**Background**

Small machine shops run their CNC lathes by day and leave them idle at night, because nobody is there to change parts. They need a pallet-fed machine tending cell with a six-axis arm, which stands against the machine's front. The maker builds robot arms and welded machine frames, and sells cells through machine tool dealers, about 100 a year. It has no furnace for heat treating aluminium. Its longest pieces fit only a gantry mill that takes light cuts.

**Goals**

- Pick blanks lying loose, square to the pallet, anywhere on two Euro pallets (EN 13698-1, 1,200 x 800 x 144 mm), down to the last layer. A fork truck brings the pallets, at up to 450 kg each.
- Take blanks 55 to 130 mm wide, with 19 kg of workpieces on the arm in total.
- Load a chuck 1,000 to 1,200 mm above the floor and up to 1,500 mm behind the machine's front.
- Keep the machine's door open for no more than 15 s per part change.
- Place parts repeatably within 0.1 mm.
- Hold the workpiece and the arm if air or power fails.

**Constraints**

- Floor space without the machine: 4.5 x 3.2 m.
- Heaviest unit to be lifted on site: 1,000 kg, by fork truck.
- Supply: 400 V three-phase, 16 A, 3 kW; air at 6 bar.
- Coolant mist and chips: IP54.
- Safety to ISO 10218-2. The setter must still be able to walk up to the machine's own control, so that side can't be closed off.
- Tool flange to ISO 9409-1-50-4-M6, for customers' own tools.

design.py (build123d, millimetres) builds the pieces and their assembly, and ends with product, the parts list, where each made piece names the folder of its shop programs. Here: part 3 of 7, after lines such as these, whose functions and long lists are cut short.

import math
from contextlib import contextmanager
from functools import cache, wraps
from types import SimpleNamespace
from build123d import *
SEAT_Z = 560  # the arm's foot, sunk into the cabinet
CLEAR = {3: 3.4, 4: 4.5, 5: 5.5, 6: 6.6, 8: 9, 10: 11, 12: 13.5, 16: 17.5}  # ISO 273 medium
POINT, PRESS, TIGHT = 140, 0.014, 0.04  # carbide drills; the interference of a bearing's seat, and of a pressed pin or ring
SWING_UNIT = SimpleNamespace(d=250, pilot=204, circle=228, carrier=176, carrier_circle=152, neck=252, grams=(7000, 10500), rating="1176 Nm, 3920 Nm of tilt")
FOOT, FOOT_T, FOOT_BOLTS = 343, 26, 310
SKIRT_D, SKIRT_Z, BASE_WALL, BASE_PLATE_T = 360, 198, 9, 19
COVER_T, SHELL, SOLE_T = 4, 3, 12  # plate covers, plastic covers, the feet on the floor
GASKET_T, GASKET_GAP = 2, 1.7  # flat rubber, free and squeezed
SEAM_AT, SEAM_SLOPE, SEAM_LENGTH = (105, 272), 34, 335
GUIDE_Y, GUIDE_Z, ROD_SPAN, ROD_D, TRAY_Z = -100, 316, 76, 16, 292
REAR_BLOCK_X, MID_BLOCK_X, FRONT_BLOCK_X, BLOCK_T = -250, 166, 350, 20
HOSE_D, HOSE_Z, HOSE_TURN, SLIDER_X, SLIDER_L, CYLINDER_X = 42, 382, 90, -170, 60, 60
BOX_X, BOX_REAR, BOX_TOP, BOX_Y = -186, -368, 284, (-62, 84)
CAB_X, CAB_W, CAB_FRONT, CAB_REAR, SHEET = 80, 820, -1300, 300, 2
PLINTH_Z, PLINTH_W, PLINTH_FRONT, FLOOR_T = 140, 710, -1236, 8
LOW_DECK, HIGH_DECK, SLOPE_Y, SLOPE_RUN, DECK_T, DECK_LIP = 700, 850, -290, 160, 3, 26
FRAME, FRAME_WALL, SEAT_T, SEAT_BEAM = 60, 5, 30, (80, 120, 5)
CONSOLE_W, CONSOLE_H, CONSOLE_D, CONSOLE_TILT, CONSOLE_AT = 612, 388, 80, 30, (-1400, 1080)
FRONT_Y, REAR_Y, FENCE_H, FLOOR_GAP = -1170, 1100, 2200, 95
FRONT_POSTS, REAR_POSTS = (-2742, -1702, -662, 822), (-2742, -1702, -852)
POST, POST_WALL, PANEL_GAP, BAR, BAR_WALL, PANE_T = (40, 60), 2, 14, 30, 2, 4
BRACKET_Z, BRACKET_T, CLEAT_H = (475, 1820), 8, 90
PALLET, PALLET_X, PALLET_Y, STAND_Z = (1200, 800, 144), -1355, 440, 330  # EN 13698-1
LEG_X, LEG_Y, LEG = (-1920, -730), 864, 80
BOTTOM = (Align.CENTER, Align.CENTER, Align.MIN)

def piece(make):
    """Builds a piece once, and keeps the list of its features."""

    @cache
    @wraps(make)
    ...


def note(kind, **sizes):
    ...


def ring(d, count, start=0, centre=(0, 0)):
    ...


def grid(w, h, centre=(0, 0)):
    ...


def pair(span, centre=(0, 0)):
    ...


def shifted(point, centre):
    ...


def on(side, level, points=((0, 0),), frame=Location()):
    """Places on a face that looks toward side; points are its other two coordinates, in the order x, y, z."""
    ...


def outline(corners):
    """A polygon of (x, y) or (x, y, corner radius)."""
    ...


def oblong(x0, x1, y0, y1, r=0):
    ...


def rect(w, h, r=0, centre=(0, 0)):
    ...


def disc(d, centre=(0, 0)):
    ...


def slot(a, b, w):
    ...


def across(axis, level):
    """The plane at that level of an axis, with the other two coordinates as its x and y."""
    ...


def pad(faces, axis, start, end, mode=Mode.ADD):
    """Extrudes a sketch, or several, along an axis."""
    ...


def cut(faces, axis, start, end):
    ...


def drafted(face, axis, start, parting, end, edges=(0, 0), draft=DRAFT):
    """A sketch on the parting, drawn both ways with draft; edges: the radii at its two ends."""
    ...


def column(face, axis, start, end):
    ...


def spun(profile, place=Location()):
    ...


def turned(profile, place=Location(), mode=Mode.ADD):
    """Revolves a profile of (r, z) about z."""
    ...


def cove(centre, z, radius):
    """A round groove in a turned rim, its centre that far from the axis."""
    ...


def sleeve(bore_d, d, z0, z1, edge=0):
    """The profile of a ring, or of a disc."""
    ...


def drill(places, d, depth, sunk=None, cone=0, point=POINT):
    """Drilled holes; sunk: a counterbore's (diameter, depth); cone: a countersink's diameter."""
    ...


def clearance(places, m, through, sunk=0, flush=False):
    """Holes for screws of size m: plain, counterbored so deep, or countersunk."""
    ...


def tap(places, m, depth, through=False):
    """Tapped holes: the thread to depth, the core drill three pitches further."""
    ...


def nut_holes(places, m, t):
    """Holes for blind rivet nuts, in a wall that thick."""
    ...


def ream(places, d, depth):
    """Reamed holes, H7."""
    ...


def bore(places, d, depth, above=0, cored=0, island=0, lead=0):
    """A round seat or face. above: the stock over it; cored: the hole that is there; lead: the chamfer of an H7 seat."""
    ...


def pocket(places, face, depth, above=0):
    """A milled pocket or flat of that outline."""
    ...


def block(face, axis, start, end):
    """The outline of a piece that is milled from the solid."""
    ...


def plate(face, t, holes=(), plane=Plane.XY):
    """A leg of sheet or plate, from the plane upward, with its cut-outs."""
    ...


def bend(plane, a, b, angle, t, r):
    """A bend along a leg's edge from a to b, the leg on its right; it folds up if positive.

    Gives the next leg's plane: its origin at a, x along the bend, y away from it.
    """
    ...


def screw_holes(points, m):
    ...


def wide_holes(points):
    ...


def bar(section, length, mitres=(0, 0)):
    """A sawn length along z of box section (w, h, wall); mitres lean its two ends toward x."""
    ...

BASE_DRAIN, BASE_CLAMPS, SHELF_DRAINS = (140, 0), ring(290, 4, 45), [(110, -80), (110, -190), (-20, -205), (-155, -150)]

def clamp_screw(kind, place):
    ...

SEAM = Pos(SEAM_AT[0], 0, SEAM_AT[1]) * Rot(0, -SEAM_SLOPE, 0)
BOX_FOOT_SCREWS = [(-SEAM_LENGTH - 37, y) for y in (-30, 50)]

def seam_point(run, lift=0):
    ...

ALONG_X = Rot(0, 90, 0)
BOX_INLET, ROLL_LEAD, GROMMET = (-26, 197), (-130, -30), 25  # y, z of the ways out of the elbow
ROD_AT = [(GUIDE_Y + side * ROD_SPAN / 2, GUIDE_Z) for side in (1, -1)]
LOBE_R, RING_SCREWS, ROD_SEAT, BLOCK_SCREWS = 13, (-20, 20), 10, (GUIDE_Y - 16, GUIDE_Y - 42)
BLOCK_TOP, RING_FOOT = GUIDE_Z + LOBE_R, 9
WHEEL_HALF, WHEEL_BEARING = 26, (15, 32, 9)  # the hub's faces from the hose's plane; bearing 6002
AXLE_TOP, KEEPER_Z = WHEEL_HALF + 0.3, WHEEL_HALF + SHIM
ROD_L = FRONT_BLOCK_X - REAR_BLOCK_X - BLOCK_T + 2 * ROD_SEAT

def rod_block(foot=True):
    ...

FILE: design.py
@piece
def make_mid_rod_block():
    with BuildPart() as holder:
        rod_block()
        ream(on("+X", BLOCK_T / 2, ROD_AT), ROD_D, BLOCK_T + 0.5)
        drill(on("+X", BLOCK_T / 2, [(GUIDE_Y, GUIDE_Z)]), 20.5, BLOCK_T + 0.5)
        tap(on("-Z", TRAY_Z, [(0, y) for y in BLOCK_SCREWS]), 6, 10)
        tap(on("+Z", BLOCK_TOP, [(0, GUIDE_Y + y) for y in RING_SCREWS]), 5, 9)
    return holder.part


@piece
def make_front_rod_block():
    with BuildPart() as holder:
        rod_block(foot=False)
        bore(on("-X", -BLOCK_T / 2, ROD_AT), ROD_D, ROD_SEAT, lead=0.5)
        clearance(on("-X", ROD_SEAT - BLOCK_T / 2, ROD_AT), 6, BLOCK_T - ROD_SEAT)
        clearance(on("-X", -BLOCK_T / 2, [(GUIDE_Y, GUIDE_Z)]), 8, BLOCK_T)
        tap(on("+Z", BLOCK_TOP, [(0, GUIDE_Y + y) for y in RING_SCREWS]), 5, 9)
    return holder.part


@piece
def make_guide_rod():
    with BuildPart() as rod:
        note("rod", d=ROD_D, length=ROD_L)
        Cylinder(ROD_D / 2, ROD_L, align=BOTTOM)
        tap(on("-Z", 0), 6, 14)
        tap(on("+Z", ROD_L), 6, 14)
    return rod.part


@piece
def make_hose_slider():
    with BuildPart() as slider:
        block(slot(*ROD_AT, 2 * LOBE_R), "X", -SLIDER_L / 2, SLIDER_L / 2)
        drill(on("+X", SLIDER_L / 2, ROD_AT), ROD_D + 0.4, SLIDER_L + 0.5)  # the play takes up the acetal's growth in heat
        tap(on("+X", SLIDER_L / 2, [(GUIDE_Y, GUIDE_Z)]), 8, 18)
        tap(on("+Z", BLOCK_TOP, [(0, GUIDE_Y)]), 8, 2 * LOBE_R, through=True)
    return slider.part


@piece
def make_wheel_axle():
    """The screw clamps keeper, shim, inner rings and spacer onto its shoulder; z from the hose's plane."""
    foot, r, way = BLOCK_TOP - HOSE_Z, WHEEL_BEARING[0] / 2 - 0.005, CLEAR[8] / 2
    with BuildPart() as axle:
        turned([(way, foot), (15, foot, 0.5), (15, -WHEEL_HALF - 3, 2), (9.5, -WHEEL_HALF - 3), (9.5, -WHEEL_HALF), (r, -WHEEL_HALF), (r, AXLE_TOP, 0.2), (way, AXLE_TOP)])
    return axle.part


@piece
def make_wheel_spacer():
    """Between the inner rings."""
    half = WHEEL_HALF - WHEEL_BEARING[2]
    with BuildPart() as spacer:
        turned(sleeve(WHEEL_BEARING[0] + 0.2, 19, -half, half))
    return spacer.part


@piece
def make_hose_wheel():
    """The sheave that the hose runs round, on two ball bearings; z from the hose's plane."""
    rim, half, (_, d, t) = HOSE_TURN - 10, WHEEL_HALF, WHEEL_BEARING
    seat = d / 2 - TIGHT
    with BuildPart() as wheel:
        turned([(seat, -half, 0.5), (rim, -half, 2), (rim, half - 1, 2), (24, half - 1), (24, half), (seat, half, 0.5), (seat, half - t), (seat - 2, half - t), (seat - 2, t - half), (seat, t - half)])
        cove(HOSE_TURN, 0, HOSE_D / 2 + 0.5)
        bore(on("+Z", half - 1), 2 * rim - 44, 33, island=50)
    return wheel.part


@piece
def make_hose_keeper():
    """Holds the hose in its wheel."""
    t, x = SHEET, SHEET - HOSE_TURN - HOSE_D / 2
    with BuildPart() as keeper:
        top = plate(outline([(x, -15), (16, -15, 8), (16, 15, 8), (x, 15)]), t, screw_holes([(0, 0)], 8), across("Z", KEEPER_Z))
        plate(outline([(0, 0), (30, 0), (30, 40, 6), (0, 40, 6)]), t, (), bend(top, (x, -15), (x, 15), -90, t, t))
    return keeper.part


@piece
def make_ring_carrier(sides):
    """A flared eye for the hose on each of these sides; its origin is the middle of its block's top."""
    high, half = HOSE_Z - BLOCK_TOP, RING_SCREWS[1] + 8
    eye = [(HOSE_D / 2 + 1, -18, 3), (29, -18), (29, -10), (36, -10, 3), (36, 10, 3), (29, 10), (29, 18), (HOSE_D / 2 + 1, 18, 3)]
    stalk = [(half - 1, 0), (56, 0, 10), (HOSE_TURN - 8, high - 29), (HOSE_TURN - 24, high - 18), (48, RING_FOOT + 3, 10), (half - 1, RING_FOOT)]
    with BuildPart() as guide:
        pad(oblong(-half, half, 0, RING_FOOT), "X", -9, 9)
        for side in sides:
            pad(outline([(side * p[0], *p[1:]) for p in stalk]), "X", -9, 9)
            add(spun(eye, Pos(0, side * HOSE_TURN, high) * ALONG_X))
        cut(screw_holes([(0, y) for y in RING_SCREWS], 5), "Z", 0, RING_FOOT)
    return guide.part


def make_hose_ring():
    return make_ring_carrier((1,))


def make_twin_hose_ring():
    return make_ring_carrier((1, -1))


# ================================================================ valve box
BOX_RUN = (352, 520)  # its floor, along the elbow's seam
BOX_MID = sum(BOX_Y) / 2
BOX_SCREWS = [(-215, 259), (-215, 165), (-232, 72), (-314, 17), (-343, 82), (-343, 170), (-343, 259)]
VALVE_AT, BOARD_AT, BOARD, BOARD_HOLES = (BOX_MID, 244), (BOX_MID, 146), (90, 60), (80, 50)
DISPLAY_AT, DISPLAY = (-268, 186), (76, 50)
BOX_GLAND, BOX_OUTLET = 38, (-300, 200)
BOX_FRONT, BOX_LAND, BOX_LIP = BOX_X - 18, BOX_X - 40, 72  # where the cover begins, where the chassis' top flange ends, and the top of its rear lip
BOX_BULB, BOX_RIM = 6, 26  # the gap that the seal under roof and back fills, and the width of a cheek's rim
CHEEK_Y = (BOX_Y[0] + SHEET + GASKET_GAP, BOX_Y[1] - SHEET - GASKET_GAP)  # their outer faces
CHASSIS_TOP, CHASSIS_REAR = BOX_TOP - SHEET - BOX_BULB, BOX_REAR + SHEET + BOX_BULB


def seen_from(plane, points):
    """Points of the piece, as a leg's plane has them."""
    return [tuple(plane.to_local_coords(Vector(p)))[:2] for p in points]


def box_corners(front, top, rear, inset=0):
    """Front top, rear top, rear, end and front foot of an outline that keeps so far from the box's floor and end."""
    slope, (x, z) = math.tan(math.radians(SEAM_SLOPE)), seam_point(BOX_RUN[1] - inset, inset)
    return [(front, top), (rear, top), (rear, z + (x - rear) / slope), (x, z), (front, z + (front - x) * slope)]


def box_window():
    return outline([(*p, 6) for p in box_corners(BOX_LAND, CHASSIS_TOP - BOX_RIM, CHASSIS_REAR + BOX_RIM, BOX_RIM + 6)])


@piece
def make_box_chassis():
    """Top flange, wall, floor, end and rear lip; a cheek is welded tight to each of its edges."""
    t, r = SHEET, SHEET
    y0, y1 = CHEEK_Y[0] + t, CHEEK_Y[1] - t
    setback = lambda angle: (r + t) * math.tan(math.radians(angle) / 2)
    *_, rear, corner, foot = box_corners(BOX_X, CHASSIS_TOP, CHASSIS_REAR)
    x0, x1, wide = setback(90) - BOX_RUN[1], math.dist(corner, foot) - BOX_RUN[1] - setback(90 - SEAM_SLOPE), y1 - y0
    with BuildPart() as chassis:
        floor = plate(oblong(x0, x1, y0, y1), t, screw_holes(BOX_FOOT_SCREWS, 6), Plane(SEAM))
        end, high = bend(floor, (x0, y0), (x0, y1), 90, t, r), math.dist(corner, rear) - setback(90) - setback(SEAM_SLOPE)
        plate(oblong(0, wide, 0, high), t, [disc(20.2, (wide / 2 + 30, BOX_GLAND))], end)
        lip = bend(end, (0, high), (wide, high), SEAM_SLOPE, t, r)
        plate(oblong(0, wide, 0, BOX_LIP - lip.origin.Z), t, (), lip)
        wall = bend(floor, (x1, y1), (x1, y0), 90 - SEAM_SLOPE, t, r)
        high = CHASSIS_TOP - setback(90) - wall.origin.Z
        plate(oblong(0, wide, 0, high), t, [disc(GROMMET, *seen_from(wall, [(BOX_X, *BOX_INLET)]))], wall)
        plate(oblong(0, wide, 0, BOX_X - BOX_LAND - setback(90)), t, (), bend(wall, (0, high), (wide, high), 90, t, r))
        nut_holes(on("-X", BOX_X - t, grid(90, 0, VALVE_AT)[::2]), 4, t)
        nut_holes(on("-X", BOX_X - t, grid(*BOARD_HOLES, BOARD_AT)), 3, t)
    return chassis.part


@piece
def make_box_cheek():
    """A closed frame, the land of a side gasket."""
    with BuildPart() as cheek:
        plate(outline([(*p, 2 * SHEET) for p in box_corners(BOX_X, CHASSIS_TOP, CHASSIS_REAR)]), SHEET, [box_window()], across("Y", 0))
        nut_holes(on("+Y", 0, BOX_SCREWS), 4, SHEET)
    return cheek.part


@piece
def make_box_gasket():
    with BuildPart() as gasket:
        plate(outline([(*p, 6) for p in box_corners(BOX_FRONT - 1, CHASSIS_TOP - 7, CHASSIS_REAR + 7, 5)]), GASKET_T, [box_window(), *screw_holes(BOX_SCREWS, 4)], across("Y", 0))
    return gasket.part


def box_side(top):
    return [(BOX_FRONT, top), (BOX_REAR, top), (BOX_REAR, 50, 6), (-324, -14, 6), (BOX_FRONT, 67, 6)]


@piece
def make_box_cover():
    """Roof, back and the side with the display."""
    t, r = SHEET, 3
    x0, y0, y1, top = BOX_REAR + r + t, BOX_Y[0] + t + 0.3, BOX_Y[1] - r - t, BOX_TOP - t - r
    with BuildPart() as cover:
        roof = plate(oblong(x0, BOX_FRONT, y0, y1), t, (), across("Z", BOX_TOP - t))
        plate(oblong(0, y1 - y0, 0, top - 50), t, (), bend(roof, (x0, y0), (x0, y1), -90, t, r))
        leg = bend(roof, (x0 + 4, y1), (BOX_FRONT, y1), -90, t, r)
        here = lambda points: seen_from(leg, [(p[0], BOX_Y[1], p[1]) for p in points])
        plate(outline([(*q, *p[2:]) for p, q in zip(box_side(top), here(box_side(top)))]), t, [*screw_holes(here(BOX_SCREWS), 4), rect(*DISPLAY, 1, *here([DISPLAY_AT]))], leg)
    return cover.part


@piece
def make_box_side():
    """The far side, with a hole for the hose's M40 fitting."""
    with BuildPart() as side:
        plate(outline(box_side(BOX_TOP)), SHEET, [*screw_holes(BOX_SCREWS, 4), disc(40.5, BOX_OUTLET)], across("Y", BOX_Y[0] + SHEET))
    return side.part


@piece
def make_valve_board():
    """Switches the two gripper valves, and leads the jaw sensors and the regulator to the controller."""
    with BuildPart() as board:
        pad(rect(*BOARD), "Z", 0, 1.6)
        cut([disc(3.2, p) for p in grid(*BOARD_HOLES)], "Z", 0, 1.6)
    return board.part


# ================================================================ cabinet; x from its middle
FRAME_HALF = CAB_W / 2 - SHEET
FRAME_X = FRAME_HALF - FRAME / 2
REAR_LEG_Y, MID_LEG_Y, FRONT_LEG_Y = CAB_REAR - SHEET - FRAME / 2, -500, FRONT_Y - 40
LOW_RAIL, HIGH_RAIL = LOW_DECK - DECK_T - FRAME, HIGH_DECK - DECK_T - FRAME  # their undersides
FRAME_BOX = (FRAME, FRAME, FRAME_WALL)
SEAT, SEAT_LEGS, SEAT_CLAMPS = 440, 300, grid(160, 416)
SEAT_LID, SEAT_LID_AT = (290, 222), (-34, 0)
SEAT_LID_SCREWS = grid(SEAT_LID[0] - 50, SEAT_LID[1] - 30, SEAT_LID_AT)
LOW_RAIL_END = REAR_LEG_Y + FRAME / 2 - SHEET  # short of the rear panel's bend
LOW_RAIL_L, HIGH_RAIL_L = LOW_RAIL_END - MID_LEG_Y - FRAME / 2, MID_LEG_Y - FRONT_LEG_Y + FRAME
PANEL_SCREW_Z = (190, 590)
LOW_DECK_SCREWS, HIGH_DECK_SCREWS = (250, 50, -50, -240), (-484, -560, -1140)
CONTROLLER, CONTROLLER_AT, TRANSFORMER_AT, RACK_Y = (470, 322, 400), (0, -1060), (-160, -420), -800
CONTROLLER_SCREWS, TRANSFORMER_SCREWS, RACK_SCREWS = grid(500, 260, CONTROLLER_AT), grid(260, 150, TRANSFORMER_AT), [(x, RACK_Y - 39) for x in (-250, 0, 250)]
CAB_ANCHORS = [(side * (PLINTH_W / 2 - 50), y) for side in (1, -1) for y in (PLINTH_FRONT + 50, CAB_REAR - 56, -230)]  # four of them lie round the arm's seat
PLINTH_H, PLINTH_T, PLINTH_R, PLINTH_LEG = PLINTH_Z - FLOOR_T, 5, 20, 130
PLINTH_SIDE_L = CAB_REAR - 6 - PLINTH_FRONT - 2 * (PLINTH_LEG + PLINTH_R + PLINTH_T)
PLINTH_Y = (PLINTH_FRONT + CAB_REAR - 6) / 2
FLOOR_HOLE, FLOOR_OPENING, MAINS_HOLE, ANCHOR_HOLE = (-250, -620), (120, 70), (-320, -700), 50
ENTRIES, DRAIN_HOLE = [(13 * (k - 3.5), 0) for k in range(8)], (-CAB_X - BASE_DRAIN[0], 0)
FLOOR_DUCT, FLOOR_DUCT_Y, FLOOR_DUCT_SCREWS = (120, 60, 3), -1090, [(-190, 30), (190, 30)]
POST_X, POST_Y = -42, -1262  # the console's, behind the middle of its screen, so that the screen's screws lie on both sides of it
POST_SCREWS, POST_FOOT_T, BACK_T = pair(104, (POST_X, FRONT_LEG_Y + 10)), 8, 4


@piece
def make_plinth_end():
    """Its face lies at y = 0, with the fork opening."""
    t, r, half = PLINTH_T, PLINTH_R, PLINTH_W / 2 - PLINTH_R - PLINTH_T
    arch = [(-268, 0), (-268, 92, 20), (-76, 92), (-76, 56, 6)]
    with BuildPart() as end:
        face = plate(outline([(-half, 0), *arch, *((-p[0], *p[1:]) for p in reversed(arch)), (half, 0), (half, PLINTH_H), (-half, PLINTH_H)]), t, (), across("Y", t))
        for a, b in (((-half, 0), (-half, PLINTH_H)), ((half, PLINTH_H), (half, 0))):
            plate(rect(PLINTH_H, PLINTH_LEG, 0, (PLINTH_H / 2, PLINTH_LEG / 2)), t, [rect(70, 76, 14, (PLINTH_H / 2, 62))], bend(face, a, b, -90, t, r))
    return end.part


@piece
def make_plinth_side():
    half = PLINTH_SIDE_L / 2
    arch = [(-half + 10, 0), (-half + 10, 92, 20), (-330, 92, 20), (-330, 0), (-170, 0), (-170, 92, 20)]
    with BuildPart() as side:
        plate(outline([(-half, 0), *arch, *((-p[0], *p[1:]) for p in reversed(arch)), (half, 0), (half, PLINTH_H), (-half, PLINTH_H)]), PLINTH_T, [*(rect(80, 70, 14, (x, PLINTH_H / 2)) for x in (-250, 250)), *screw_holes(FLOOR_DUCT_SCREWS, 6)], across("X", -PLINTH_T / 2))
    return side.part


@piece
def make_plinth_foot():
    """Welded inside the plinth."""
    with BuildPart() as foot:
        plate(outline([(-45, -45, PLINTH_R), (35, -45), (35, 35, 10), (-45, 35)]), SOLE_T, screw_holes([(0, 0)], 16))
    return foot.part


@piece
def make_cabinet_floor():
    front, r = CAB_FRONT + SHEET + 0.3, FRONT_R - SHEET
    face = outline([(-FRAME_HALF, front, r), (FRAME_HALF, front, r), (FRAME_HALF, CAB_REAR - SHEET, 4), (-FRAME_HALF, CAB_REAR - SHEET, 4)])
    with BuildPart() as floor:
        plate(face, FLOOR_T, [rect(*FLOOR_OPENING, 20, FLOOR_HOLE), *(disc(ANCHOR_HOLE, p) for p in CAB_ANCHORS)], across("Z", PLINTH_H))
        tap(on("+Z", PLINTH_Z, CONTROLLER_SCREWS + TRANSFORMER_SCREWS + RACK_SCREWS + SWITCH_SCREWS), 8, FLOOR_T, through=True)
        tap(on("+Z", PLINTH_Z, [MAINS_HOLE, DRAIN_HOLE]), 20, FLOOR_T, through=True)
    return floor.part


@piece
def make_frame_leg(height):
    with BuildPart() as leg:
        bar(FRAME_BOX, height)
        for side, level in (("+X", FRAME / 2), ("-X", -FRAME / 2)):
            tap(on(side, level, [(y, z - PLINTH_Z) for y in (-14, 14) for z in PANEL_SCREW_Z]), 5, FRAME_WALL, through=True)
        tap(on("+Y", FRAME / 2, [(0, z - PLINTH_Z) for z in PANEL_SCREW_Z]), 5, FRAME_WALL, through=True)
    return leg.part


def make_short_leg():
    return make_frame_leg(LOW_RAIL - PLINTH_Z)


def make_tall_leg():
    return make_frame_leg(HIGH_RAIL - PLINTH_Z)


@piece
def make_deck_rail(start, length, screws):
    """Runs toward -y from start, its +y side up."""
    with BuildPart() as rail:
        bar(FRAME_BOX, length)
        tap(on("+Y", FRAME / 2, [(0, start - y) for y in screws]), 5, FRAME_WALL, through=True)
    return rail.part


def make_low_rail():
    return make_deck_rail(LOW_RAIL_END, LOW_RAIL_L, LOW_DECK_SCREWS)


def make_high_rail():
    return make_deck_rail(MID_LEG_Y + FRAME / 2, HIGH_RAIL_L, HIGH_DECK_SCREWS)


@piece
def make_tube(section, length):
    with BuildPart() as tube:
        bar(section, length)
    return tube.part


def make_cross_rail():
    return make_tube(FRAME_BOX, 2 * FRAME_X - FRAME)


@piece
def make_console_rail():
    """The cross rail that carries the console."""
    half = FRAME_X - FRAME / 2
    with BuildPart() as rail:
        bar(FRAME_BOX, 2 * half)
        nut_holes(on("+Y", FRAME / 2, [(y - FRONT_LEG_Y, half + x) for x, y in POST_SCREWS]), 8, FRAME_WALL)
    return rail.part


def make_seat_beam():
    """Leads the arm's tilting moment into the plinth's sides."""
    return make_tube(SEAT_BEAM, PLINTH_W)


def make_seat_leg():
    return make_tube((70, 70, 5), SEAT_Z - SEAT_T - PLINTH_Z - SEAT_BEAM[1])


@piece
def make_arm_seat():
    """Faced and drilled once it is welded in."""
    with BuildPart() as seat:
        plate(rect(SEAT, SEAT, 30), SEAT_T + 2, [disc(SWING_UNIT.carrier_circle + 38), disc(40, (-BASE_DRAIN[0], 0))], across("Z", -SEAT_T))
        clearance(on("+Z", 2, SEAT_CLAMPS), 6, SEAT_T + 2)
        tap(on("-Z", -SEAT_T, SEAT_LID_SCREWS), 5, 10)
        pocket(on("+Z", 0), rect(SEAT + 30, SKIRT_D + 20, 12), 0, above=3)
        tap(on("+Z", 0, grid(FOOT_BOLTS, FOOT_BOLTS)), 16, SEAT_T, through=True)
        ream(on("+Z", 0, [(30 - FOOT_BOLTS / 2, side * FOOT_BOLTS / 2) for side in (1, -1)]), 12, SEAT_T + 0.5)
    return seat.part


@piece
def make_seat_lid():
    """Shuts the arm's base off from the cabinet."""
    with BuildPart() as lid:
        plate(rect(*SEAT_LID, 12, SEAT_LID_AT), SHEET, [*screw_holes(SEAT_LID_SCREWS, 5), disc(20.2, (-BASE_DRAIN[0], 0))], across("Z", -SEAT_T - SHEET))
    return lid.part


def round_vent(centre, d=124, pitch=10, width=5):
    slots = []
    for k in range(int(d // pitch)):
        x = (k - (d // pitch - 1) / 2) * pitch
        top = math.sqrt((d / 2) ** 2 - x * x)
        slots += [slot((centre[0] + x, centre[1] + side * (3 + width / 2)), (centre[0] + x, centre[1] + side * (top - width / 2)), width) for side in (1, -1)]
    return slots


def row_vent(centre, count=16, pitch=8, height=32, width=4):
    return [slot((x := centre[0] + (k - (count - 1) / 2) * pitch, centre[1] - (height - width) / 2), (x, centre[1] + (height - width) / 2), width) for k in range(count)]


LOW_PANEL_SCREWS = [(y, z) for y in (REAR_LEG_Y - 14, MID_LEG_Y + 14) for z in PANEL_SCREW_Z]
HIGH_PANEL_SCREWS = [(y, z) for y in (MID_LEG_Y - 14, FRONT_LEG_Y + 14) for z in PANEL_SCREW_Z]
REAR_PANEL_SCREWS = [(side * FRAME_X, z) for side in (1, -1) for z in PANEL_SCREW_Z]
FRONT_PANEL_SCREWS = [(FRONT_LEG_Y - 14, z) for z in PANEL_SCREW_Z]
CONTROLS, FRONT_TOP, FRONT_R = [(-94, 480), (-50, 480), (-2, 480), (76, 472)], 838, 40
CONTROL_FIELDS, CONTROL_SUNK = [(-136, 30), (36, 116)], 1  # the sunk fields round the buttons and round the main switch
SIDE_VENT, FAN_VENT, ROW_VENTS = (-986, 730), (-212, 390), [(-212, 268), (-212, 506)]
BUTTON_HOLE = 22.5  # IEC 60947-5-1
AIR_UNIT, AIR_INLET, LATHE_SOCKET = ((-700, 560), (130, 150, 80)), (-700, 700), (-620, 305)  # on the operator's side
PENDANT, PENDANT_AT, PENDANT_SOCKET = (200, 280, 52), (-950, 360), (-1110, 250)  # y of its middle, z of its holder's floor
HOLDER_SCREWS = grid(140, 60, shifted((0, 130), PENDANT_AT))
BRAKE_UNIT, BRAKE_SOCKET = ((-765, 330), (90, 100, 70)), (-765, 200)
SWITCH_Y, SWITCH_T, SWITCH_TOP, BREAKER, PANEL_PLUG = -1228, 4, 600, (54, 70, 44), ((CONTROLS[3][0], 330), (50, 40, 30))  # the bracket behind the main switch's handle
SWITCH_SCREWS, LEDGE_X = pair(60, (CONTROLS[3][0], SWITCH_Y - 36)), 320
MAINS_CLAMPS = [on("+Y", RACK_Y, [(-282, 595)])[0], on("-Y", SWITCH_Y, [(CONTROLS[3][0], 570)])[0]]
SCANNER, SCANNER_AT, SCANNER_PLATE_T = (100, 130, 108), (226, 270), 6
DECK_BROW = 4
HATCH, HATCH_AT, HATCH_DEPTH, HATCH_LEDGE, REAR_RETURN = (310, 450), (0, -825), 14, 26, CAB_REAR - REAR_LEG_Y - 1
HATCH_FLOOR, HANDLE = HIGH_DECK - DECK_T - HATCH_DEPTH + SHEET, (100, 20, 28)  # the ledge that carries the lid; its handle's length, width and height
HATCH_SCREWS, HANDLE_SCREWS = grid(HATCH[0] - 30, HATCH[1] - 130, HATCH_AT), ring(HANDLE[0] - 18, 2, 90, HATCH_AT)


@piece
def make_low_side_panel():
    low, high = LOW_DECK - 12, HIGH_DECK - 12
    face = outline([(REAR_LEG_Y - 1, PLINTH_H), (REAR_LEG_Y - 1, low), (SLOPE_Y - 4, low), (SLOPE_Y - SLOPE_RUN - 4, high), (MID_LEG_Y + 2, high), (MID_LEG_Y + 2, PLINTH_H)])
    with BuildPart() as panel:
        plate(face, SHEET, wide_holes(LOW_PANEL_SCREWS), across("X", -SHEET / 2))
    return panel.part


def high_panel(holes=()):
    plate(oblong(FRONT_LEG_Y + 1, MID_LEG_Y - 2, PLINTH_H, HIGH_DECK - 12), SHEET, [*wide_holes(HIGH_PANEL_SCREWS), *round_vent(SIDE_VENT, 104), *holes], across("X", -SHEET / 2))


@piece
def make_high_side_panel():
    with BuildPart() as panel:
        high_panel()
    return panel.part


@piece
def make_service_panel():
    """On the operator's side: it carries the air unit, the teach pendant, the brake release and the lathe's socket outside the cabinet."""
    with BuildPart() as panel:
        high_panel([disc(BUTTON_HOLE, p) for p in (AIR_INLET, LATHE_SOCKET, PENDANT_SOCKET, BRAKE_SOCKET)])
        nut_holes(on("+X", SHEET / 2, ears(*AIR_UNIT) + ears(*BRAKE_UNIT) + HOLDER_SCREWS), 5, SHEET)
    return panel.part


@piece
def make_pendant_holder():
    """A pocket on the service panel."""
    t, (y, z), (w, _, deep) = SHEET, PENDANT_AT, PENDANT
    y0, y1, low, high, reach = y - w / 2 + 1, y + w / 2 - 1, z + t, z + 180, deep + 2
    with BuildPart() as holder:
        back = plate(oblong(y0, y1, low, high), t, screw_holes(HOLDER_SCREWS, 5), across("X", CAB_W / 2))
        floor = plate(oblong(0, y1 - y0, 0, reach), t, (), bend(back, (y1, low), (y0, low), 90, t, t))
        plate(outline([(0, 0), (y1 - y0, 0), (y1 - y0, 40, 8), (0, 40, 8)]), t, (), bend(floor, (0, reach), (y1 - y0, reach), 90, t, t))
        for a, b in (((y0, high - 60), (y0, high)), ((y1, high), (y1, high - 60))):
            plate(outline([(0, 0), (60, 0), (60, 36, 8), (0, 36, 8)]), t, (), bend(back, a, b, 90, t, t))
    return holder.part


@piece
def make_switch_bracket():
    """Carries the main switch, the mains' clamp and the front panel's plug, so that the panel comes off without them."""
    t, x = SWITCH_T, CONTROLS[3][0]
    with BuildPart() as bracket:
        foot = plate(oblong(x - 50, x + 50, SWITCH_Y - 56, SWITCH_Y - t), t, screw_holes(SWITCH_SCREWS, 8), across("Z", PLINTH_Z))
        high = SWITCH_TOP - PLINTH_Z - 2 * t
        plate(outline([(0, 0), (100, 0), (100, high, 8), (0, high, 8)]), t, (), bend(foot, (x - 50, SWITCH_Y - t), (x + 50, SWITCH_Y - t), 90, t, t))
        tap(on("-Y", SWITCH_Y, ears(CONTROLS[3], BREAKER) + ears(*PANEL_PLUG)), 4, t, through=True)
        tap([clamp_screw("Mains", MAINS_CLAMPS[1])], 6, t, through=True)
    return bracket.part


@piece
def make_panel_ledge():
    """Welded inside the front panel, which stands on the cabinet's floor by two of them while its screws are out."""
    with BuildPart() as ledge:
        plate(outline([(-25, 0), (25, 0), (25, 30, 6), (-25, 30, 6)]), SWITCH_T)
    return ledge.part


@piece
def make_scanner_plate():
    """Held by the two rear screws of the low side panel."""
    (y, z), (low, high), leg = SCANNER_AT, PANEL_SCREW_Z, REAR_LEG_Y - 14
    y0, y1 = y - SCANNER[0] / 2 - 20, y + SCANNER[0] / 2 + 20
    with BuildPart() as holder:
        plate(outline([(y0, low - 20, 10), (y1, low - 20, 10), (y1, z + 70, 20), (leg + 20, high + 20, 10), (leg - 20, high + 20, 10), (y0, z + 70, 20)]), SCANNER_PLATE_T, wide_holes(LOW_PANEL_SCREWS[:2]), across("X", CAB_W / 2))
        tap(on("+X", CAB_W / 2 + SCANNER_PLATE_T, ears(SCANNER_AT, SCANNER)), 5, SCANNER_PLATE_T, through=True)
    return holder.part


@piece
def make_rear_panel():
    """It wraps round the two corners."""
    t, top = SHEET, LOW_DECK - 12
    half = CAB_W / 2 - 2 * t
    with BuildPart() as panel:
        back = plate(oblong(-half, half, PLINTH_H, top), t, wide_holes(REAR_PANEL_SCREWS), across("Y", CAB_REAR))
        for side, ends in ((-1, (PLINTH_H, top)), (1, (top, PLINTH_H))):
            plate(oblong(0, top - PLINTH_H, 0, REAR_RETURN - 2 * t), t, (), bend(back, (side * half, ends[0]), (side * half, ends[1]), 90, t, t))
    return panel.part


@piece
def make_front_panel():
    t, half, height = SHEET, CAB_W / 2 - FRONT_R, FRONT_TOP - PLINTH_H
    holes = [*(disc(BUTTON_HOLE, p) for p in CONTROLS), *round_vent(FAN_VENT), *row_vent(ROW_VENTS[0]), rect(132, 36, 3, ROW_VENTS[1])]
    with BuildPart() as panel:
        face = plate(oblong(-half, half, PLINTH_H, FRONT_TOP), t, holes, across("Y", CAB_FRONT + t))
        for side, ends in ((-1, (PLINTH_H, FRONT_TOP)), (1, (FRONT_TOP, PLINTH_H))):
            leg = bend(face, (side * half, ends[0]), (side * half, ends[1]), -90, t, FRONT_R - t)
            screws = seen_from(leg, [(side * CAB_W / 2, *p) for p in FRONT_PANEL_SCREWS])
            plate(oblong(0, height, 0, FRONT_LEG_Y - 1 - CAB_FRONT - FRONT_R), t, wide_holes(screws), leg)
    return panel.part


@piece
def make_control_insert():
    face = outline([(-295, 545, 16), (-295, 461, 16), (-170, 461, 44), (-138, 408, 14), (130, 408, 16), (130, 545, 16)])
    with BuildPart() as insert:
        plate(face, SHEET + CONTROL_SUNK, [*(disc(BUTTON_HOLE, p) for p in CONTROLS), *row_vent(ROW_VENTS[1])], across("Y", CAB_FRONT))
        for left, right in CONTROL_FIELDS:
            pocket(on("-Y", CAB_FRONT - SHEET - CONTROL_SUNK, [((left + right) / 2, 476)]), rect(right - left, 98, 4), CONTROL_SUNK)
    return insert.part


DECK_HALF, DECK_R = CAB_W / 2 + 0.5 - DECK_T, DECK_T
SLOPE = math.degrees(math.atan2(HIGH_DECK - LOW_DECK, SLOPE_RUN))
RING_D, RING_SCREWS_D = 420, 396


def lip(leg, a, b, mitres=(0, 0)):
    """The deck's edge, folded down."""
    depth, length = DECK_LIP - DECK_T - DECK_R, math.dist(a, b)
    plate(outline([(0, 0), (length, 0), (length - mitres[1], depth), (mitres[0], depth)]), DECK_T, (), bend(leg, a, b, -90, DECK_T, DECK_R))


def low_deck(y0, y1):
    face = oblong(-DECK_HALF, DECK_HALF, y0, y1) - disc(SKIRT_D + 10, (-CAB_X, 0))
    screws = [(side * FRAME_X, y) for side in (1, -1) for y in LOW_DECK_SCREWS if y0 < y < y1]
    return plate(face, DECK_T, wide_holes(screws), across("Z", LOW_DECK - DECK_T))


@piece
def make_rear_deck():
    y1 = CAB_REAR + 0.5 - DECK_R
    with BuildPart() as deck:
        top = low_deck(0.5, y1)
        lip(top, (-DECK_HALF, 0.5), (-DECK_HALF, y1 - 3))
        lip(top, (DECK_HALF, y1 - 3), (DECK_HALF, 0.5))
        lip(top, (3 - DECK_HALF, y1), (DECK_HALF - 3, y1))
        nut_holes(on("+Z", LOW_DECK, ring(RING_SCREWS_D, 4, 45, (-CAB_X, 0))[:2]), 5, DECK_T)
    return deck.part

@piece
def make_step_deck():
    t, r, width = DECK_T, DECK_R, 2 * DECK_HALF
    half_turn = math.tan(math.radians(SLOPE / 2))
    y0, mitre = SLOPE_Y + r * half_turn, 7
    length = math.hypot(HIGH_DECK - LOW_DECK, SLOPE_RUN) - (2 * r + t) * half_turn
    with BuildPart() as deck:
        low = low_deck(y0, -0.5)
        ramp = plate(oblong(0, width, 0, length), t, (), bend(low, (DECK_HALF, y0), (-DECK_HALF, y0), SLOPE, t, r))
        high = bend(ramp, (0, length), (width, length), -SLOPE, t, r)
        end = high.origin.Y - MID_LEG_Y
        plate(oblong(0, width, 0, end), t, wide_holes(seen_from(high, [(side * FRAME_X, HIGH_DECK_SCREWS[0], 0) for side in (1, -1)])), high)
        lip(low, (-DECK_HALF, y0 + 2), (-DECK_HALF, -0.5))
        lip(low, (DECK_HALF, -0.5), (DECK_HALF, y0 + 2))
        lip(ramp, (0, 2), (0, length - 2), (0, mitre))
        lip(ramp, (width, length - 2), (width, 2), (mitre, 0))
        lip(high, (0, 2), (0, end), (mitre, 0))
        lip(high, (width, end), (width, 2), (0, mitre))
        nut_holes(on("+Z", LOW_DECK, ring(RING_SCREWS_D, 4, 45, (-CAB_X, 0))[2:]), 5, DECK_T)
    return deck.part


@piece
def make_top_deck():
    y0, y1 = FRONT_LEG_Y + 2, MID_LEG_Y - 1
    screws = [(side * FRAME_X, y) for side in (1, -1) for y in HIGH_DECK_SCREWS[1:]]
    brow = [(CAB_W / 2 + DECK_BROW, CAB_FRONT - DECK_BROW, FRONT_R + DECK_BROW), (CAB_W / 2 + DECK_BROW, y0 - 4), (DECK_HALF, y0 - 4), (DECK_HALF, y1)]  # overhangs the front panel and its seal
    face = outline([*brow, *((-p[0], *p[1:]) for p in reversed(brow))])
    with BuildPart() as deck:
        top = plate(face, DECK_T, [*wide_holes(screws), *screw_holes(POST_SCREWS, 10), rect(50, 24, 8, (POST_X, POST_Y)), rect(*HATCH, 4, HATCH_AT)], across("Z", HIGH_DECK - DECK_T))
        lip(top, (-DECK_HALF, y0), (-DECK_HALF, y1))
        lip(top, (DECK_HALF, y1), (DECK_HALF, y0))
    return deck.part


def hatch_opening():
    return rect(HATCH[0] - 2 * HATCH_LEDGE, HATCH[1] - 2 * HATCH_LEDGE, 10, HATCH_AT)


@piece
def make_hatch_frame():
    """A shallow pan under the high deck, welded tight at its corners and all round; the rack's terminals are reached through it."""
    t, (x, y), (w, long) = SHEET, HATCH_AT, (size / 2 - SHEET + 1 for size in HATCH)
    corners = [(x - w, y - long), (x - w, y + long), (x + w, y + long), (x + w, y - long)]
    with BuildPart() as frame:
        floor = plate(outline(corners), t, [hatch_opening()], across("Z", HATCH_FLOOR - t))
        for a, b in zip(corners, corners[1:] + corners[:1]):
            start, end = (tuple(Vector(p) + (Vector(q) - Vector(p)).normalized() * 0.5)[:2] for p, q in ((a, b), (b, a)))
            plate(oblong(0, math.dist(start, end), 0, HATCH_DEPTH - 2 * t), t, (), bend(floor, start, end, 90, t, t))
        nut_holes(on("+Z", HATCH_FLOOR, HATCH_SCREWS), 5, t)
    return frame.part


@piece
def make_hatch_gasket():
    with BuildPart() as gasket:
        plate(rect(HATCH[0] - 6, HATCH[1] - 6, 4, HATCH_AT), GASKET_T, [hatch_opening(), *wide_holes(HATCH_SCREWS)], across("Z", HATCH_FLOOR))
    return gasket.part


@piece
def make_hatch_lid():
    with BuildPart() as lid:
        plate(rect(HATCH[0] - 5, HATCH[1] - 5, 4, HATCH_AT), DECK_T, [*wide_holes(HATCH_SCREWS), *screw_holes(HANDLE_SCREWS, 5)], across("Z", HATCH_FLOOR + GASKET_GAP))
    return lid.part


@piece
def make_deck_ring():
    """The white ring round the arm's skirt."""
    with BuildPart() as collar:
        plate(disc(RING_D), 6, [disc(SKIRT_D + 6), *wide_holes(ring(RING_SCREWS_D, 4, 45))])
    return collar.part


@piece
def make_deck_gasket():
    """Under the deck ring; its edge grips the arm's skirt."""
    with BuildPart() as gasket:
        plate(disc(RING_D), GASKET_T, [disc(SKIRT_D + 2), *wide_holes(ring(RING_SCREWS_D, 4, 45))])
    return gasket.part


RACK_UNITS = {"Vision computer": ((-130, 480), (240, 180, 90)), "Power supply": ((150, 500), (110, 130, 120)), "Safety relay": ((150, 320), (90, 100, 115)), "Network switch": ((-10, 290), (70, 110, 85)), "Machine interface": ((-190, 280), (130, 100, 80)), "Circuit protector": ((261, 480), (42, 90, 110))}


def ears(centre, size):
    return [(centre[0] + side * (size[0] / 2 + 9), centre[1]) for side in (1, -1)]


@piece
def make_electrical_plate():
    t = DECK_T
    with BuildPart() as rack:
        foot = plate(oblong(-300, 300, RACK_Y - 62, RACK_Y - 2 * t), t, screw_holes(RACK_SCREWS, 8), across("Z", PLINTH_Z))
        plate(oblong(0, 600, 0, 480), t, (), bend(foot, (-300, RACK_Y - 2 * t), (300, RACK_Y - 2 * t), 90, t, t))
        nut_holes(on("+Y", RACK_Y, [p for unit in RACK_UNITS.values() for p in ears(*unit)]), 5, t)
        nut_holes([clamp_screw("Mains", MAINS_CLAMPS[0])], 6, t)
    return rack.part


@piece
def make_floor_duct():
    with BuildPart() as duct:
        bar(FLOOR_DUCT, 2300)
        nut_holes(on("+X", FLOOR_DUCT[0] / 2, [(0, PLINTH_Y + y - FLOOR_DUCT_Y) for y, _ in FLOOR_DUCT_SCREWS]), 6, FLOOR_DUCT[2])
    return duct.part


# ================================================================ console; x right, y up its face, z out of it
FACE, FACE_T, SCREEN, SCREEN_AT = (CONSOLE_W - 44, CONSOLE_H - 44), 3, (372, 224), (POST_X, -2)
STOP_AT, BUTTONS_AT = (214, 88), [(188, -64), (232, -64), (188, -104), (232, -104)]
BACK_SCREWS = [(x, side * (CONSOLE_H / 2 - 15)) for x in (-240, 0, 240) for side in (1, -1)]
VESA = grid(100, 100, SCREEN_AT)  # VESA 100
CONSOLE = Pos(CAB_X, *CONSOLE_AT) * Rot(90 - CONSOLE_TILT, 0, 0)
BACK_Z, SHELL_DRAFT, CONSOLE_WALL, FACE_LAP = -CONSOLE_D - BACK_T, 3, 4, 6  # the face lies behind the shell's window, and laps it
SERVICE = Pos(-90, -CONSOLE_H / 2, -CONSOLE_D) * Rot(-SHELL_DRAFT, 0, 0) * on("-Y", 0, [(0, 44)])[0]
LUG = (40, 22, 16)  # glued into the shell, for the back's screws


def console_body(inset=0, skirt=0):
    """skirt: how far it goes on behind the back, where the formed sheet is trimmed off."""
    out = skirt * math.tan(math.radians(SHELL_DRAFT)) - inset
    return drafted(rect(CONSOLE_W + 2 * out, CONSOLE_H + 2 * out, 50 + out), "Z", -CONSOLE_D - skirt, -CONSOLE_D - skirt, CONSOLE_WALL - inset, (0, 11 - inset), SHELL_DRAFT)


@piece
def make_console_shell():
    with BuildPart() as shell:
        add(console_body())
        add(console_body(CONSOLE_WALL), mode=Mode.SUBTRACT)
        cut(rect(*FACE, 28), "Z", -1, CONSOLE_WALL)
        cut(rect(CONSOLE_W + 2, CONSOLE_H + 2), "Z", -CONSOLE_D, 0.3 - CONSOLE_D)  # the back bears on the lugs, clear of the trimmed rim
        drill([SERVICE], BUTTON_HOLE, CONSOLE_WALL + 1)
    return shell.part


@piece
def make_shell_lug():
    """y from its screw toward the shell's wall, z from the back."""
    long, deep, high = LUG
    wall = CONSOLE_H / 2 - CONSOLE_WALL - BACK_SCREWS[0][1] - 0.1  # less the glue
    with BuildPart() as lug:
        block(outline([(wall - deep, 0), (wall, 0), (wall - high * math.tan(math.radians(SHELL_DRAFT)), high), (wall - deep, high, 2)]), "X", -long / 2, long / 2)
        tap(on("-Z", 0), 5, 10)
    return lug.part


@piece
def make_console_face():
    with BuildPart() as face:
        plate(rect(FACE[0] + 2 * FACE_LAP, FACE[1] + 2 * FACE_LAP, 28 + FACE_LAP), FACE_T, [rect(SCREEN[0] + 1, SCREEN[1] + 1, 2, SCREEN_AT), *(disc(BUTTON_HOLE, p) for p in [STOP_AT, *BUTTONS_AT])], across("Z", -FACE_T))
    return face.part


def post_top():
    """Where the console's post meets its back."""
    back = Plane(CONSOLE * Pos(0, 0, BACK_Z))
    return back.origin.Z + (POST_Y - back.origin.Y) / math.tan(math.radians(CONSOLE_TILT))


@piece
def make_console_back():
    way_in = seen_from(Plane(CONSOLE), [(CAB_X + POST_X, POST_Y, post_top())])[0]
    with BuildPart() as back:
        plate(rect(CONSOLE_W - 3, CONSOLE_H - 3, 48), BACK_T, [*screw_holes(BACK_SCREWS, 5), *screw_holes(VESA, 4), rect(50, 50, 10, way_in)], across("Z", BACK_Z))
    return back.part


@piece
def make_console_post():
    with BuildPart() as post:
        bar((40, 80, 3), post_top() - HIGH_DECK - POST_FOOT_T, (0, 90 - CONSOLE_TILT))
    return post.part


@piece
def make_console_foot():
    with BuildPart() as foot:
        plate(oblong(POST_X - 70, POST_X + 70, POST_Y - 29, FRONT_LEG_Y + 26, 14), POST_FOOT_T, [rect(50, 24, 8, (POST_X, POST_Y)), *screw_holes(POST_SCREWS, 8)])
    return foot.part


# ================================================================ fence; a row's inside is +y
INSIDE = POST[1] / 2
STILE_X = POST[0] / 2 + PANEL_GAP + BAR / 2  # from its post
FENCE_BAR, TOP_BAR, LOW_BAR = (BAR, BAR, BAR_WALL), (BAR, 70, BAR_WALL), (BAR, 100, BAR_WALL)
PANE_Z, PANE_HOLE, PANE_EDGE, FOOT_GAP, POST_HOLE_Z = range(170, FENCE_H, 392), 7, 2, 0.5, 70
BRACKET_SCREWS = [(0, -28), (0, 28)]
KEYHOLES, KEYHOLE_Z, POST_DRAINS = (20, 58), (*BRACKET_Z, 910), (140, 2095, 2160)  # in both flanks of a post
CLAD_X = CAB_W / 2 + DECK_T + 3 + BAR / 2  # the uprights beside the cabinet, from its middle
CLAD_Z = HIGH_DECK + 5
UPRIGHT_Z = (*PANE_Z[:2], CLAD_Z - 30)
WIDE_X = (FRONT_POSTS[2] + STILE_X, FRONT_POSTS[3] - STILE_X)
WING_END, WING_R, WING_BAR, WING_WINDOW = 384, 70, 20, (86, 358, 190, 1988)  # x from its post
WING_SCREWS = [(WING_END - WING_BAR / 2, z) for z in (230, 690, 1150, 1610, 2070)]
CURTAIN_Z, CURTAIN_WALL, CURTAIN_SCREWS, SENSOR_Z = 115, 4, (135, 1965), 1575
STATION, STATION_AT, STATION_SCREWS, STATION_BUTTONS = (48, 190, 48), (50, 1140), 208, (63, 14, -26, -66)


def span(posts, k):
    """The length of the rails between two posts."""
    return posts[k + 1] - posts[k] - 2 * STILE_X - BAR


def on_rail(length, count=2):
    """Where a pane is screwed to a rail, from the rail's end."""
    return [length * k / (count + 1) for k in range(1, count + 1)]


@piece
def make_fence_post():
    with BuildPart() as post:
        bar((*POST, POST_WALL), FENCE_H - SOLE_T - 2)
        drill(on("+Y", INSIDE, [(0, POST_HOLE_Z - SOLE_T)]), 16, POST_WALL + 0.5)  # for a cable
        nut_holes(on("+Y", INSIDE, [(0, z + dz - SOLE_T) for z in BRACKET_Z for _, dz in BRACKET_SCREWS]), 5, POST_WALL)
        for side, level in (("+X", POST[0] / 2), ("-X", -POST[0] / 2)):
            drill(on(side, level, [p for z in KEYHOLE_Z for p in grid(*KEYHOLES, (0, z - SOLE_T))]), 9, POST_WALL + 0.5)  # keyholes for clip-on panels, round
            drill(on(side, level, [(-20, z - SOLE_T) for z in POST_DRAINS]), 4, POST_WALL + 0.5)
    return post.part


@piece
def make_post_foot():
    with BuildPart() as foot:
        plate(rect(50, 150, 4), SOLE_T, [*screw_holes([(0, -56), (0, 56)], 10), rect(24, 40, 8)])
    return foot.part


def foot_cover_body(inset=0):
    rows = [(FOOT_GAP, 59, 159), (24, 57, 157), (44 - inset, 51, 120)]
    return Solid.make_loft([(Pos(0, 0, z) * rect(w - 2 * inset, h - 2 * inset, 6 - inset)).outer_wire() for z, w, h in rows], ruled=True)


def foot_cover_room():
    """Its hollow, but for two ribs that stand on the foot."""
    ribs = [column(outline([(side * 40 - 0.6, SOLE_T), (side * 40 + 0.6, SOLE_T), (side * 40 + 1, 44), (side * 40 - 1, 44)]), "X", -30, 30) for side in (1, -1)]
    return foot_cover_body(2.5) - ribs + column(rect(POST[0] + 1, POST[1] + 1, 3), "Z", 40, 44)


@piece
def make_foot_cover():
    with BuildPart() as cover:
        add(foot_cover_body())
        add(foot_cover_room(), mode=Mode.SUBTRACT)
    return cover.part


@piece
def make_panel_stile():
    with BuildPart() as stile:
        bar(FENCE_BAR, FENCE_H - FLOOR_GAP)
        nut_holes(on("+Y", BAR / 2, [(0, z - FLOOR_GAP) for z in BRACKET_Z]), 5, BAR_WALL)
        nut_holes(on("+Y", BAR / 2, [(0, z - FLOOR_GAP) for z in PANE_Z]), 5, BAR_WALL)
    return stile.part


@piece
def make_pane_rail(section, length):
    with BuildPart() as rail:
        bar(section, length)
        nut_holes(on("+X", BAR / 2, [((section[1] - BAR) / 2, z) for z in on_rail(length)]), 5, BAR_WALL)
    return rail.part


def make_panel_rail():
    return make_pane_rail(FENCE_BAR, span(FRONT_POSTS, 0))


def make_short_panel_rail():
    return make_pane_rail(FENCE_BAR, span(REAR_POSTS, 1))


def make_top_rail():
    return make_pane_rail(TOP_BAR, span(FRONT_POSTS, 0))


@piece
def make_wide_top_rail():
    with BuildPart() as rail:
        bar(TOP_BAR, span(FRONT_POSTS, 2))
        nut_holes(on("+X", BAR / 2, [((TOP_BAR[1] - BAR) / 2, z) for z in on_rail(span(FRONT_POSTS, 2), 3)]), 5, BAR_WALL)
    return rail.part


@piece
def make_cabinet_upright():
    with BuildPart() as upright:
        bar(FENCE_BAR, CLAD_Z + BAR - FLOOR_GAP)
        nut_holes(on("+Y", BAR / 2, [(0, z - FLOOR_GAP) for z in UPRIGHT_Z]), 5, BAR_WALL)
    return upright.part


def make_cabinet_crossbar():
    return make_pane_rail(FENCE_BAR, 2 * CLAD_X - BAR)


def make_kick_rail():
    return make_tube(LOW_BAR, CAB_X - CLAD_X - WIDE_X[0] - BAR)


def pane_screws(width):
    return [*((x, z) for x in (0, width) for z in PANE_Z), *((BAR / 2 + x, z) for x in on_rail(width - BAR) for z in (FLOOR_GAP + BAR / 2, FENCE_H - BAR / 2))]


def pane_edge(stile, way):
    """The corners of a pane's edge on a stile, from below, notched round the brackets; way: the side that its post is on."""
    edge, back = stile + way * (BAR / 2 - PANE_EDGE), stile - way * (BAR / 2 + 3)
    notches = [p for z in BRACKET_Z for low, high in [(z - CLEAT_H / 2 - 3, z + CLEAT_H / 2 + 3)] for p in ((edge, low), (back, low, 6), (back, high, 6), (edge, high))]
    return [(edge, FLOOR_GAP + PANE_EDGE), *notches, (edge, FENCE_H - PANE_EDGE)]


def glaze(corners, screws):
    """A pane on the inner side of its frame, which backs it against a blow from within and hides its screws."""
    plate(outline(corners), PANE_T, [disc(PANE_HOLE, p) for p in screws], across("Y", INSIDE + PANE_T))


@piece
def make_pane(width):
    """Between two stiles that far apart."""
    with BuildPart() as pane:
        glaze(pane_edge(width, 1) + pane_edge(0, -1)[::-1], pane_screws(width))
    return pane.part


def make_wide_pane():
    return make_pane(span(FRONT_POSTS, 0) + BAR)


def make_narrow_pane():
    return make_pane(span(REAR_POSTS, 1) + BAR)


CABINET_PANE_SCREWS = [*((x, z) for x in WIDE_X for z in PANE_Z), *((WIDE_X[0] + BAR / 2 + x, FENCE_H - BAR / 2) for x in on_rail(span(FRONT_POSTS, 2), 3)),
                       *((CAB_X - CLAD_X + BAR / 2 + x, CLAD_Z + BAR / 2) for x in on_rail(2 * CLAD_X - BAR)), *((CAB_X + side * CLAD_X, z) for side in (1, -1) for z in UPRIGHT_Z)]


@piece
def make_cabinet_pane():
    """In one piece, cut out round the cabinet."""
    half, low, high = CLAD_X - BAR / 2 + PANE_EDGE, FLOOR_GAP + PANE_EDGE, CLAD_Z + PANE_EDGE
    arch = [(CAB_X - half, low), (CAB_X - half, high, 6), (CAB_X + half, high, 6), (CAB_X + half, low)]
    with BuildPart() as pane:
        glaze(arch + pane_edge(WIDE_X[1], 1) + pane_edge(WIDE_X[0], -1)[::-1], CABINET_PANE_SCREWS)
    return pane.part


@piece
def make_fence_header():
    face = outline([(-190, FENCE_H - 4), (-190, 2132), (-105, 2132, 60), (45, 2002, 60), (WIDE_X[1] + 10, 2002), (WIDE_X[1] + 10, FENCE_H - 4)])
    with BuildPart() as header:
        plate(face, SHEET, (), across("Y", INSIDE - BAR))
    return header.part


WING_X, WING_PANE_SCREWS = STILE_X + BAR / 2, [*WING_SCREWS, *((STILE_X, z) for z in PANE_Z)]


def wing_outline(inset=0):
    return outline([(WING_X, FLOOR_GAP + inset), (WING_END - inset, FLOOR_GAP + inset, WING_R - inset), (WING_END - inset, FENCE_H - inset, WING_R - inset), (WING_X, FENCE_H - inset)])


@piece
def make_wing_bow():
    """A square tube, bent twice, that starts and ends on the wing's stile."""
    middle, r = INSIDE - WING_BAR / 2, WING_R - WING_BAR / 2
    start = Plane((WING_X, middle, FLOOR_GAP + WING_BAR / 2), x_dir=(0, 0, 1), z_dir=(1, 0, 0))
    path = Wire((across("Y", middle) * wing_outline(WING_BAR / 2)).edges().filter_by(lambda edge: edge.center().X > WING_X + 1))
    with BuildPart() as bow:
        note("bow", start=start, w=WING_BAR, wall=BAR_WALL, r=r, feeds=(WING_END - WING_R - WING_X, FENCE_H - FLOOR_GAP - 2 * WING_R))
        sweep(start * (rect(WING_BAR, WING_BAR, 1.5 * BAR_WALL) - rect(WING_BAR - 2 * BAR_WALL, WING_BAR - 2 * BAR_WALL, BAR_WALL / 2)), path)
        nut_holes(on("+Y", INSIDE, WING_SCREWS), 5, BAR_WALL)
    return bow.part


@piece
def make_wing_face():
    """Its deep head and kick plate."""
    with BuildPart() as face:
        plate(wing_outline(), SHEET, [oblong(*WING_WINDOW, 12)], across("Y", INSIDE - WING_BAR))
    return face.part


@piece
def make_wing_pane():
    x, r = WING_END - PANE_EDGE, WING_R - PANE_EDGE
    with BuildPart() as pane:
        glaze([(x, FLOOR_GAP + PANE_EDGE, r), (x, FENCE_H - PANE_EDGE, r), *pane_edge(STILE_X, -1)[::-1]], WING_PANE_SCREWS)
    return pane.part


@piece
def make_panel_bracket(x0, x1, stiles):
    """Its slots take up the scatter of the welded panels."""
    wide = 5.8  # ISO 273 coarse
    slots = [slot((x - 3, 0), (x + 3, 0), wide) for x in stiles]
    with BuildPart() as bracket:
        plate(oblong(x0, x1, -CLEAT_H / 2, CLEAT_H / 2, 4), BRACKET_T, [*(disc(wide, p) for p in BRACKET_SCREWS), *slots], across("Y", INSIDE + BRACKET_T))
    return bracket.part


def make_double_bracket():
    return make_panel_bracket(-STILE_X - 14, STILE_X + 14, (-STILE_X, STILE_X))


def make_end_bracket():
    return make_panel_bracket(-POST[0] / 2, STILE_X + 14, (STILE_X,))


@piece
def make_curtain_housing():
    """A channel that shields the light curtain; its back lies at y = 0."""
    t = CURTAIN_WALL
    section = outline([(-30, 0), (30, 0), (30, 90), (30 - t, 90), (30 - t, t), (t - 30, t), (t - 30, 90), (-30, 90)])
    with BuildPart() as housing:
        note("channel", w=60, h=90, wall=t, start=CURTAIN_Z, length=FENCE_H - CURTAIN_Z)
        pad(section, "Z", CURTAIN_Z, FENCE_H)
        clearance(on("-Y", 0, [(0, z) for z in BRACKET_Z]), 5, t)
        tap(on("-Y", 0, [(0, z) for z in CURTAIN_SCREWS]), 4, t, through=True)
        for side, level in (("+X", 30), ("-X", -30)):
            tap(on(side, level, [(70, SENSOR_Z + dz) for dz in (-36, 36)]), 4, t, through=True)
        tap(on("-X", -30, ring(STATION_SCREWS, 2, 90, STATION_AT)), 4, t, through=True)
    return housing.part


# ================================================================ pallet stand
SHELF_T, STAND_X, LEG_BOTTOM, LEG_BOLTS, SHELF_W, RAIL_Z, SOLE_ANCHOR = 6, (-1964, -686), 65, (110, 165), 230, 208, 64
LEG_STEP, LEG_HEIGHTS = LEG_BOLTS[1] - LEG_BOLTS[0], 3  # it stands at the lowest
BEAM_Y, BEAM_T, BEAM_Z, BEAM_TOP_Y = LEG_Y + LEG / 2 + 2, 4, (296, 352, 412), 850  # a side beam's inner face; its lower edge, its knee and its top, which leans in to the pallet
BEAM_SLOTS, BEAM_SLOT = (-1650, -1335, -1020), 42  # the shelf's tabs stand in them
STOP_BEAM, STOP_BEAM_L = (60, 140, 3), 2 * LEG_Y + 200


def pin_holes(side, wall, foot, count=1):
    """Right through leg and insert, midway between their bolts: a pin holds the height while these are set."""
    for way, level in (("+X", side / 2), ("-X", -side / 2)):
        drill(on(way, level, [(0, sum(LEG_BOLTS) / 2 - foot + k * LEG_STEP) for k in range(count)]), 8, wall + 0.5)


@piece
def make_stand_leg():
    with BuildPart() as leg:
        bar((LEG, LEG, 3), STAND_Z - SHELF_T - LEG_BOTTOM)
        clearance(on("-X", -LEG / 2, [(0, z - LEG_BOTTOM) for z in LEG_BOLTS]), 8, 3)
        pin_holes(LEG, 3, LEG_BOTTOM)
    return leg.part


@piece
def make_leg_insert():
    """Its row of nuts gives the stand its heights."""
    with BuildPart() as insert:
        bar((70, 70, 4), 300)
        nut_holes(on("-X", -35, [(0, LEG_BOLTS[0] - SOLE_T + k * LEG_STEP) for k in range(LEG_HEIGHTS + 1)]), 8, 4)
        pin_holes(70, 4, SOLE_T, LEG_HEIGHTS)
    return insert.part


@piece
def make_leg_foot():
    with BuildPart() as foot:
        plate(oblong(-42, 84, -42, 42, 6), SOLE_T, screw_holes([(SOLE_ANCHOR, 0)], 10))
    return foot.part


@piece
def make_stand_shelf():
    with BuildPart() as shelf:
        plate(oblong(*STAND_X, -SHELF_W / 2, SHELF_W / 2, 12), SHELF_T, (), across("Z", STAND_Z - SHELF_T))
    return shelf.part


GUIDE_L = PALLET[0] + 6
BEAM_END = PALLET_X + GUIDE_L / 2


@piece
def make_side_shelf():
    """y from its side beam's inner face, toward the pallet. Turned over, it serves the other side."""
    (x0, x1), tab = STAND_X, BEAM_SLOT / 2 - 0.5
    tabs = [p for x in BEAM_SLOTS for p in ((x - tab, 0), (x - tab, 1 - BEAM_T), (x + tab, 1 - BEAM_T), (x + tab, 0))]
    with BuildPart() as shelf:
        plate(outline([(x0, 0), *tabs, (x1, 0), (x1, 146, 12), (x0, 146, 12)]), SHELF_T, (), across("Z", -SHELF_T / 2))
    return shelf.part


@piece
def make_side_beam(side):
    """A deep web with three slots, whose top leans in and guides the pallet; side: where it stands, in y."""
    (low, knee, top), t, x0, x1 = BEAM_Z, BEAM_T, STAND_X[0], BEAM_END
    lean, slots = math.atan2(BEAM_Y - BEAM_TOP_Y, top - knee), [rect(BEAM_SLOT, SHELF_T + 1, 1, (x, STAND_Z - SHELF_T / 2)) for x in BEAM_SLOTS]
    slope = math.hypot(BEAM_Y - BEAM_TOP_Y, top - knee) - t * lean
    with BuildPart() as beam:
        web = plate(oblong(x0, x1, low, knee), t, slots, across("Y", side * BEAM_Y + t * (side > 0)))
        plate(outline([(0, 0), (x1 - x0, 0), (x1 - x0, slope, 4), (0, slope, 16)]), t, (), bend(web, (x0, knee), (x1, knee), side * math.degrees(lean), t, t))
    return beam.part


def make_front_beam():
    return make_side_beam(-1)


def make_rear_beam():
    return make_side_beam(1)


RIDGE_LEG, RIDGE_LEAN = 76, 22


@piece
def make_middle_guide():
    """A ridge between the two pallets; its origin lies on its shelf."""
    t, lean = DECK_T, math.radians(RIDGE_LEAN)
    foot = Plane((0, -RIDGE_LEG * math.sin(lean) - t * math.cos(lean), 0), x_dir=(1, 0, 0), z_dir=(0, -math.cos(lean), math.sin(lean)))
    with BuildPart() as guide:
        leg = plate(oblong(-GUIDE_L / 2, GUIDE_L / 2, 0, RIDGE_LEG), t, (), foot)
        plate(oblong(0, GUIDE_L, 0, RIDGE_LEG), t, (), bend(leg, (-GUIDE_L / 2, RIDGE_LEG), (GUIDE_L / 2, RIDGE_LEG), 2 * RIDGE_LEAN - 180, t, t))
    return guide.part


def make_stop_beam():
    return make_tube(STOP_BEAM, STOP_BEAM_L)


def make_stand_rail():
    return make_tube((30, 50, 2), LEG_X[1] - LEG_X[0] - LEG)


def make_stand_tie():
    return make_tube((30, 50, 2), LEG_Y - LEG)
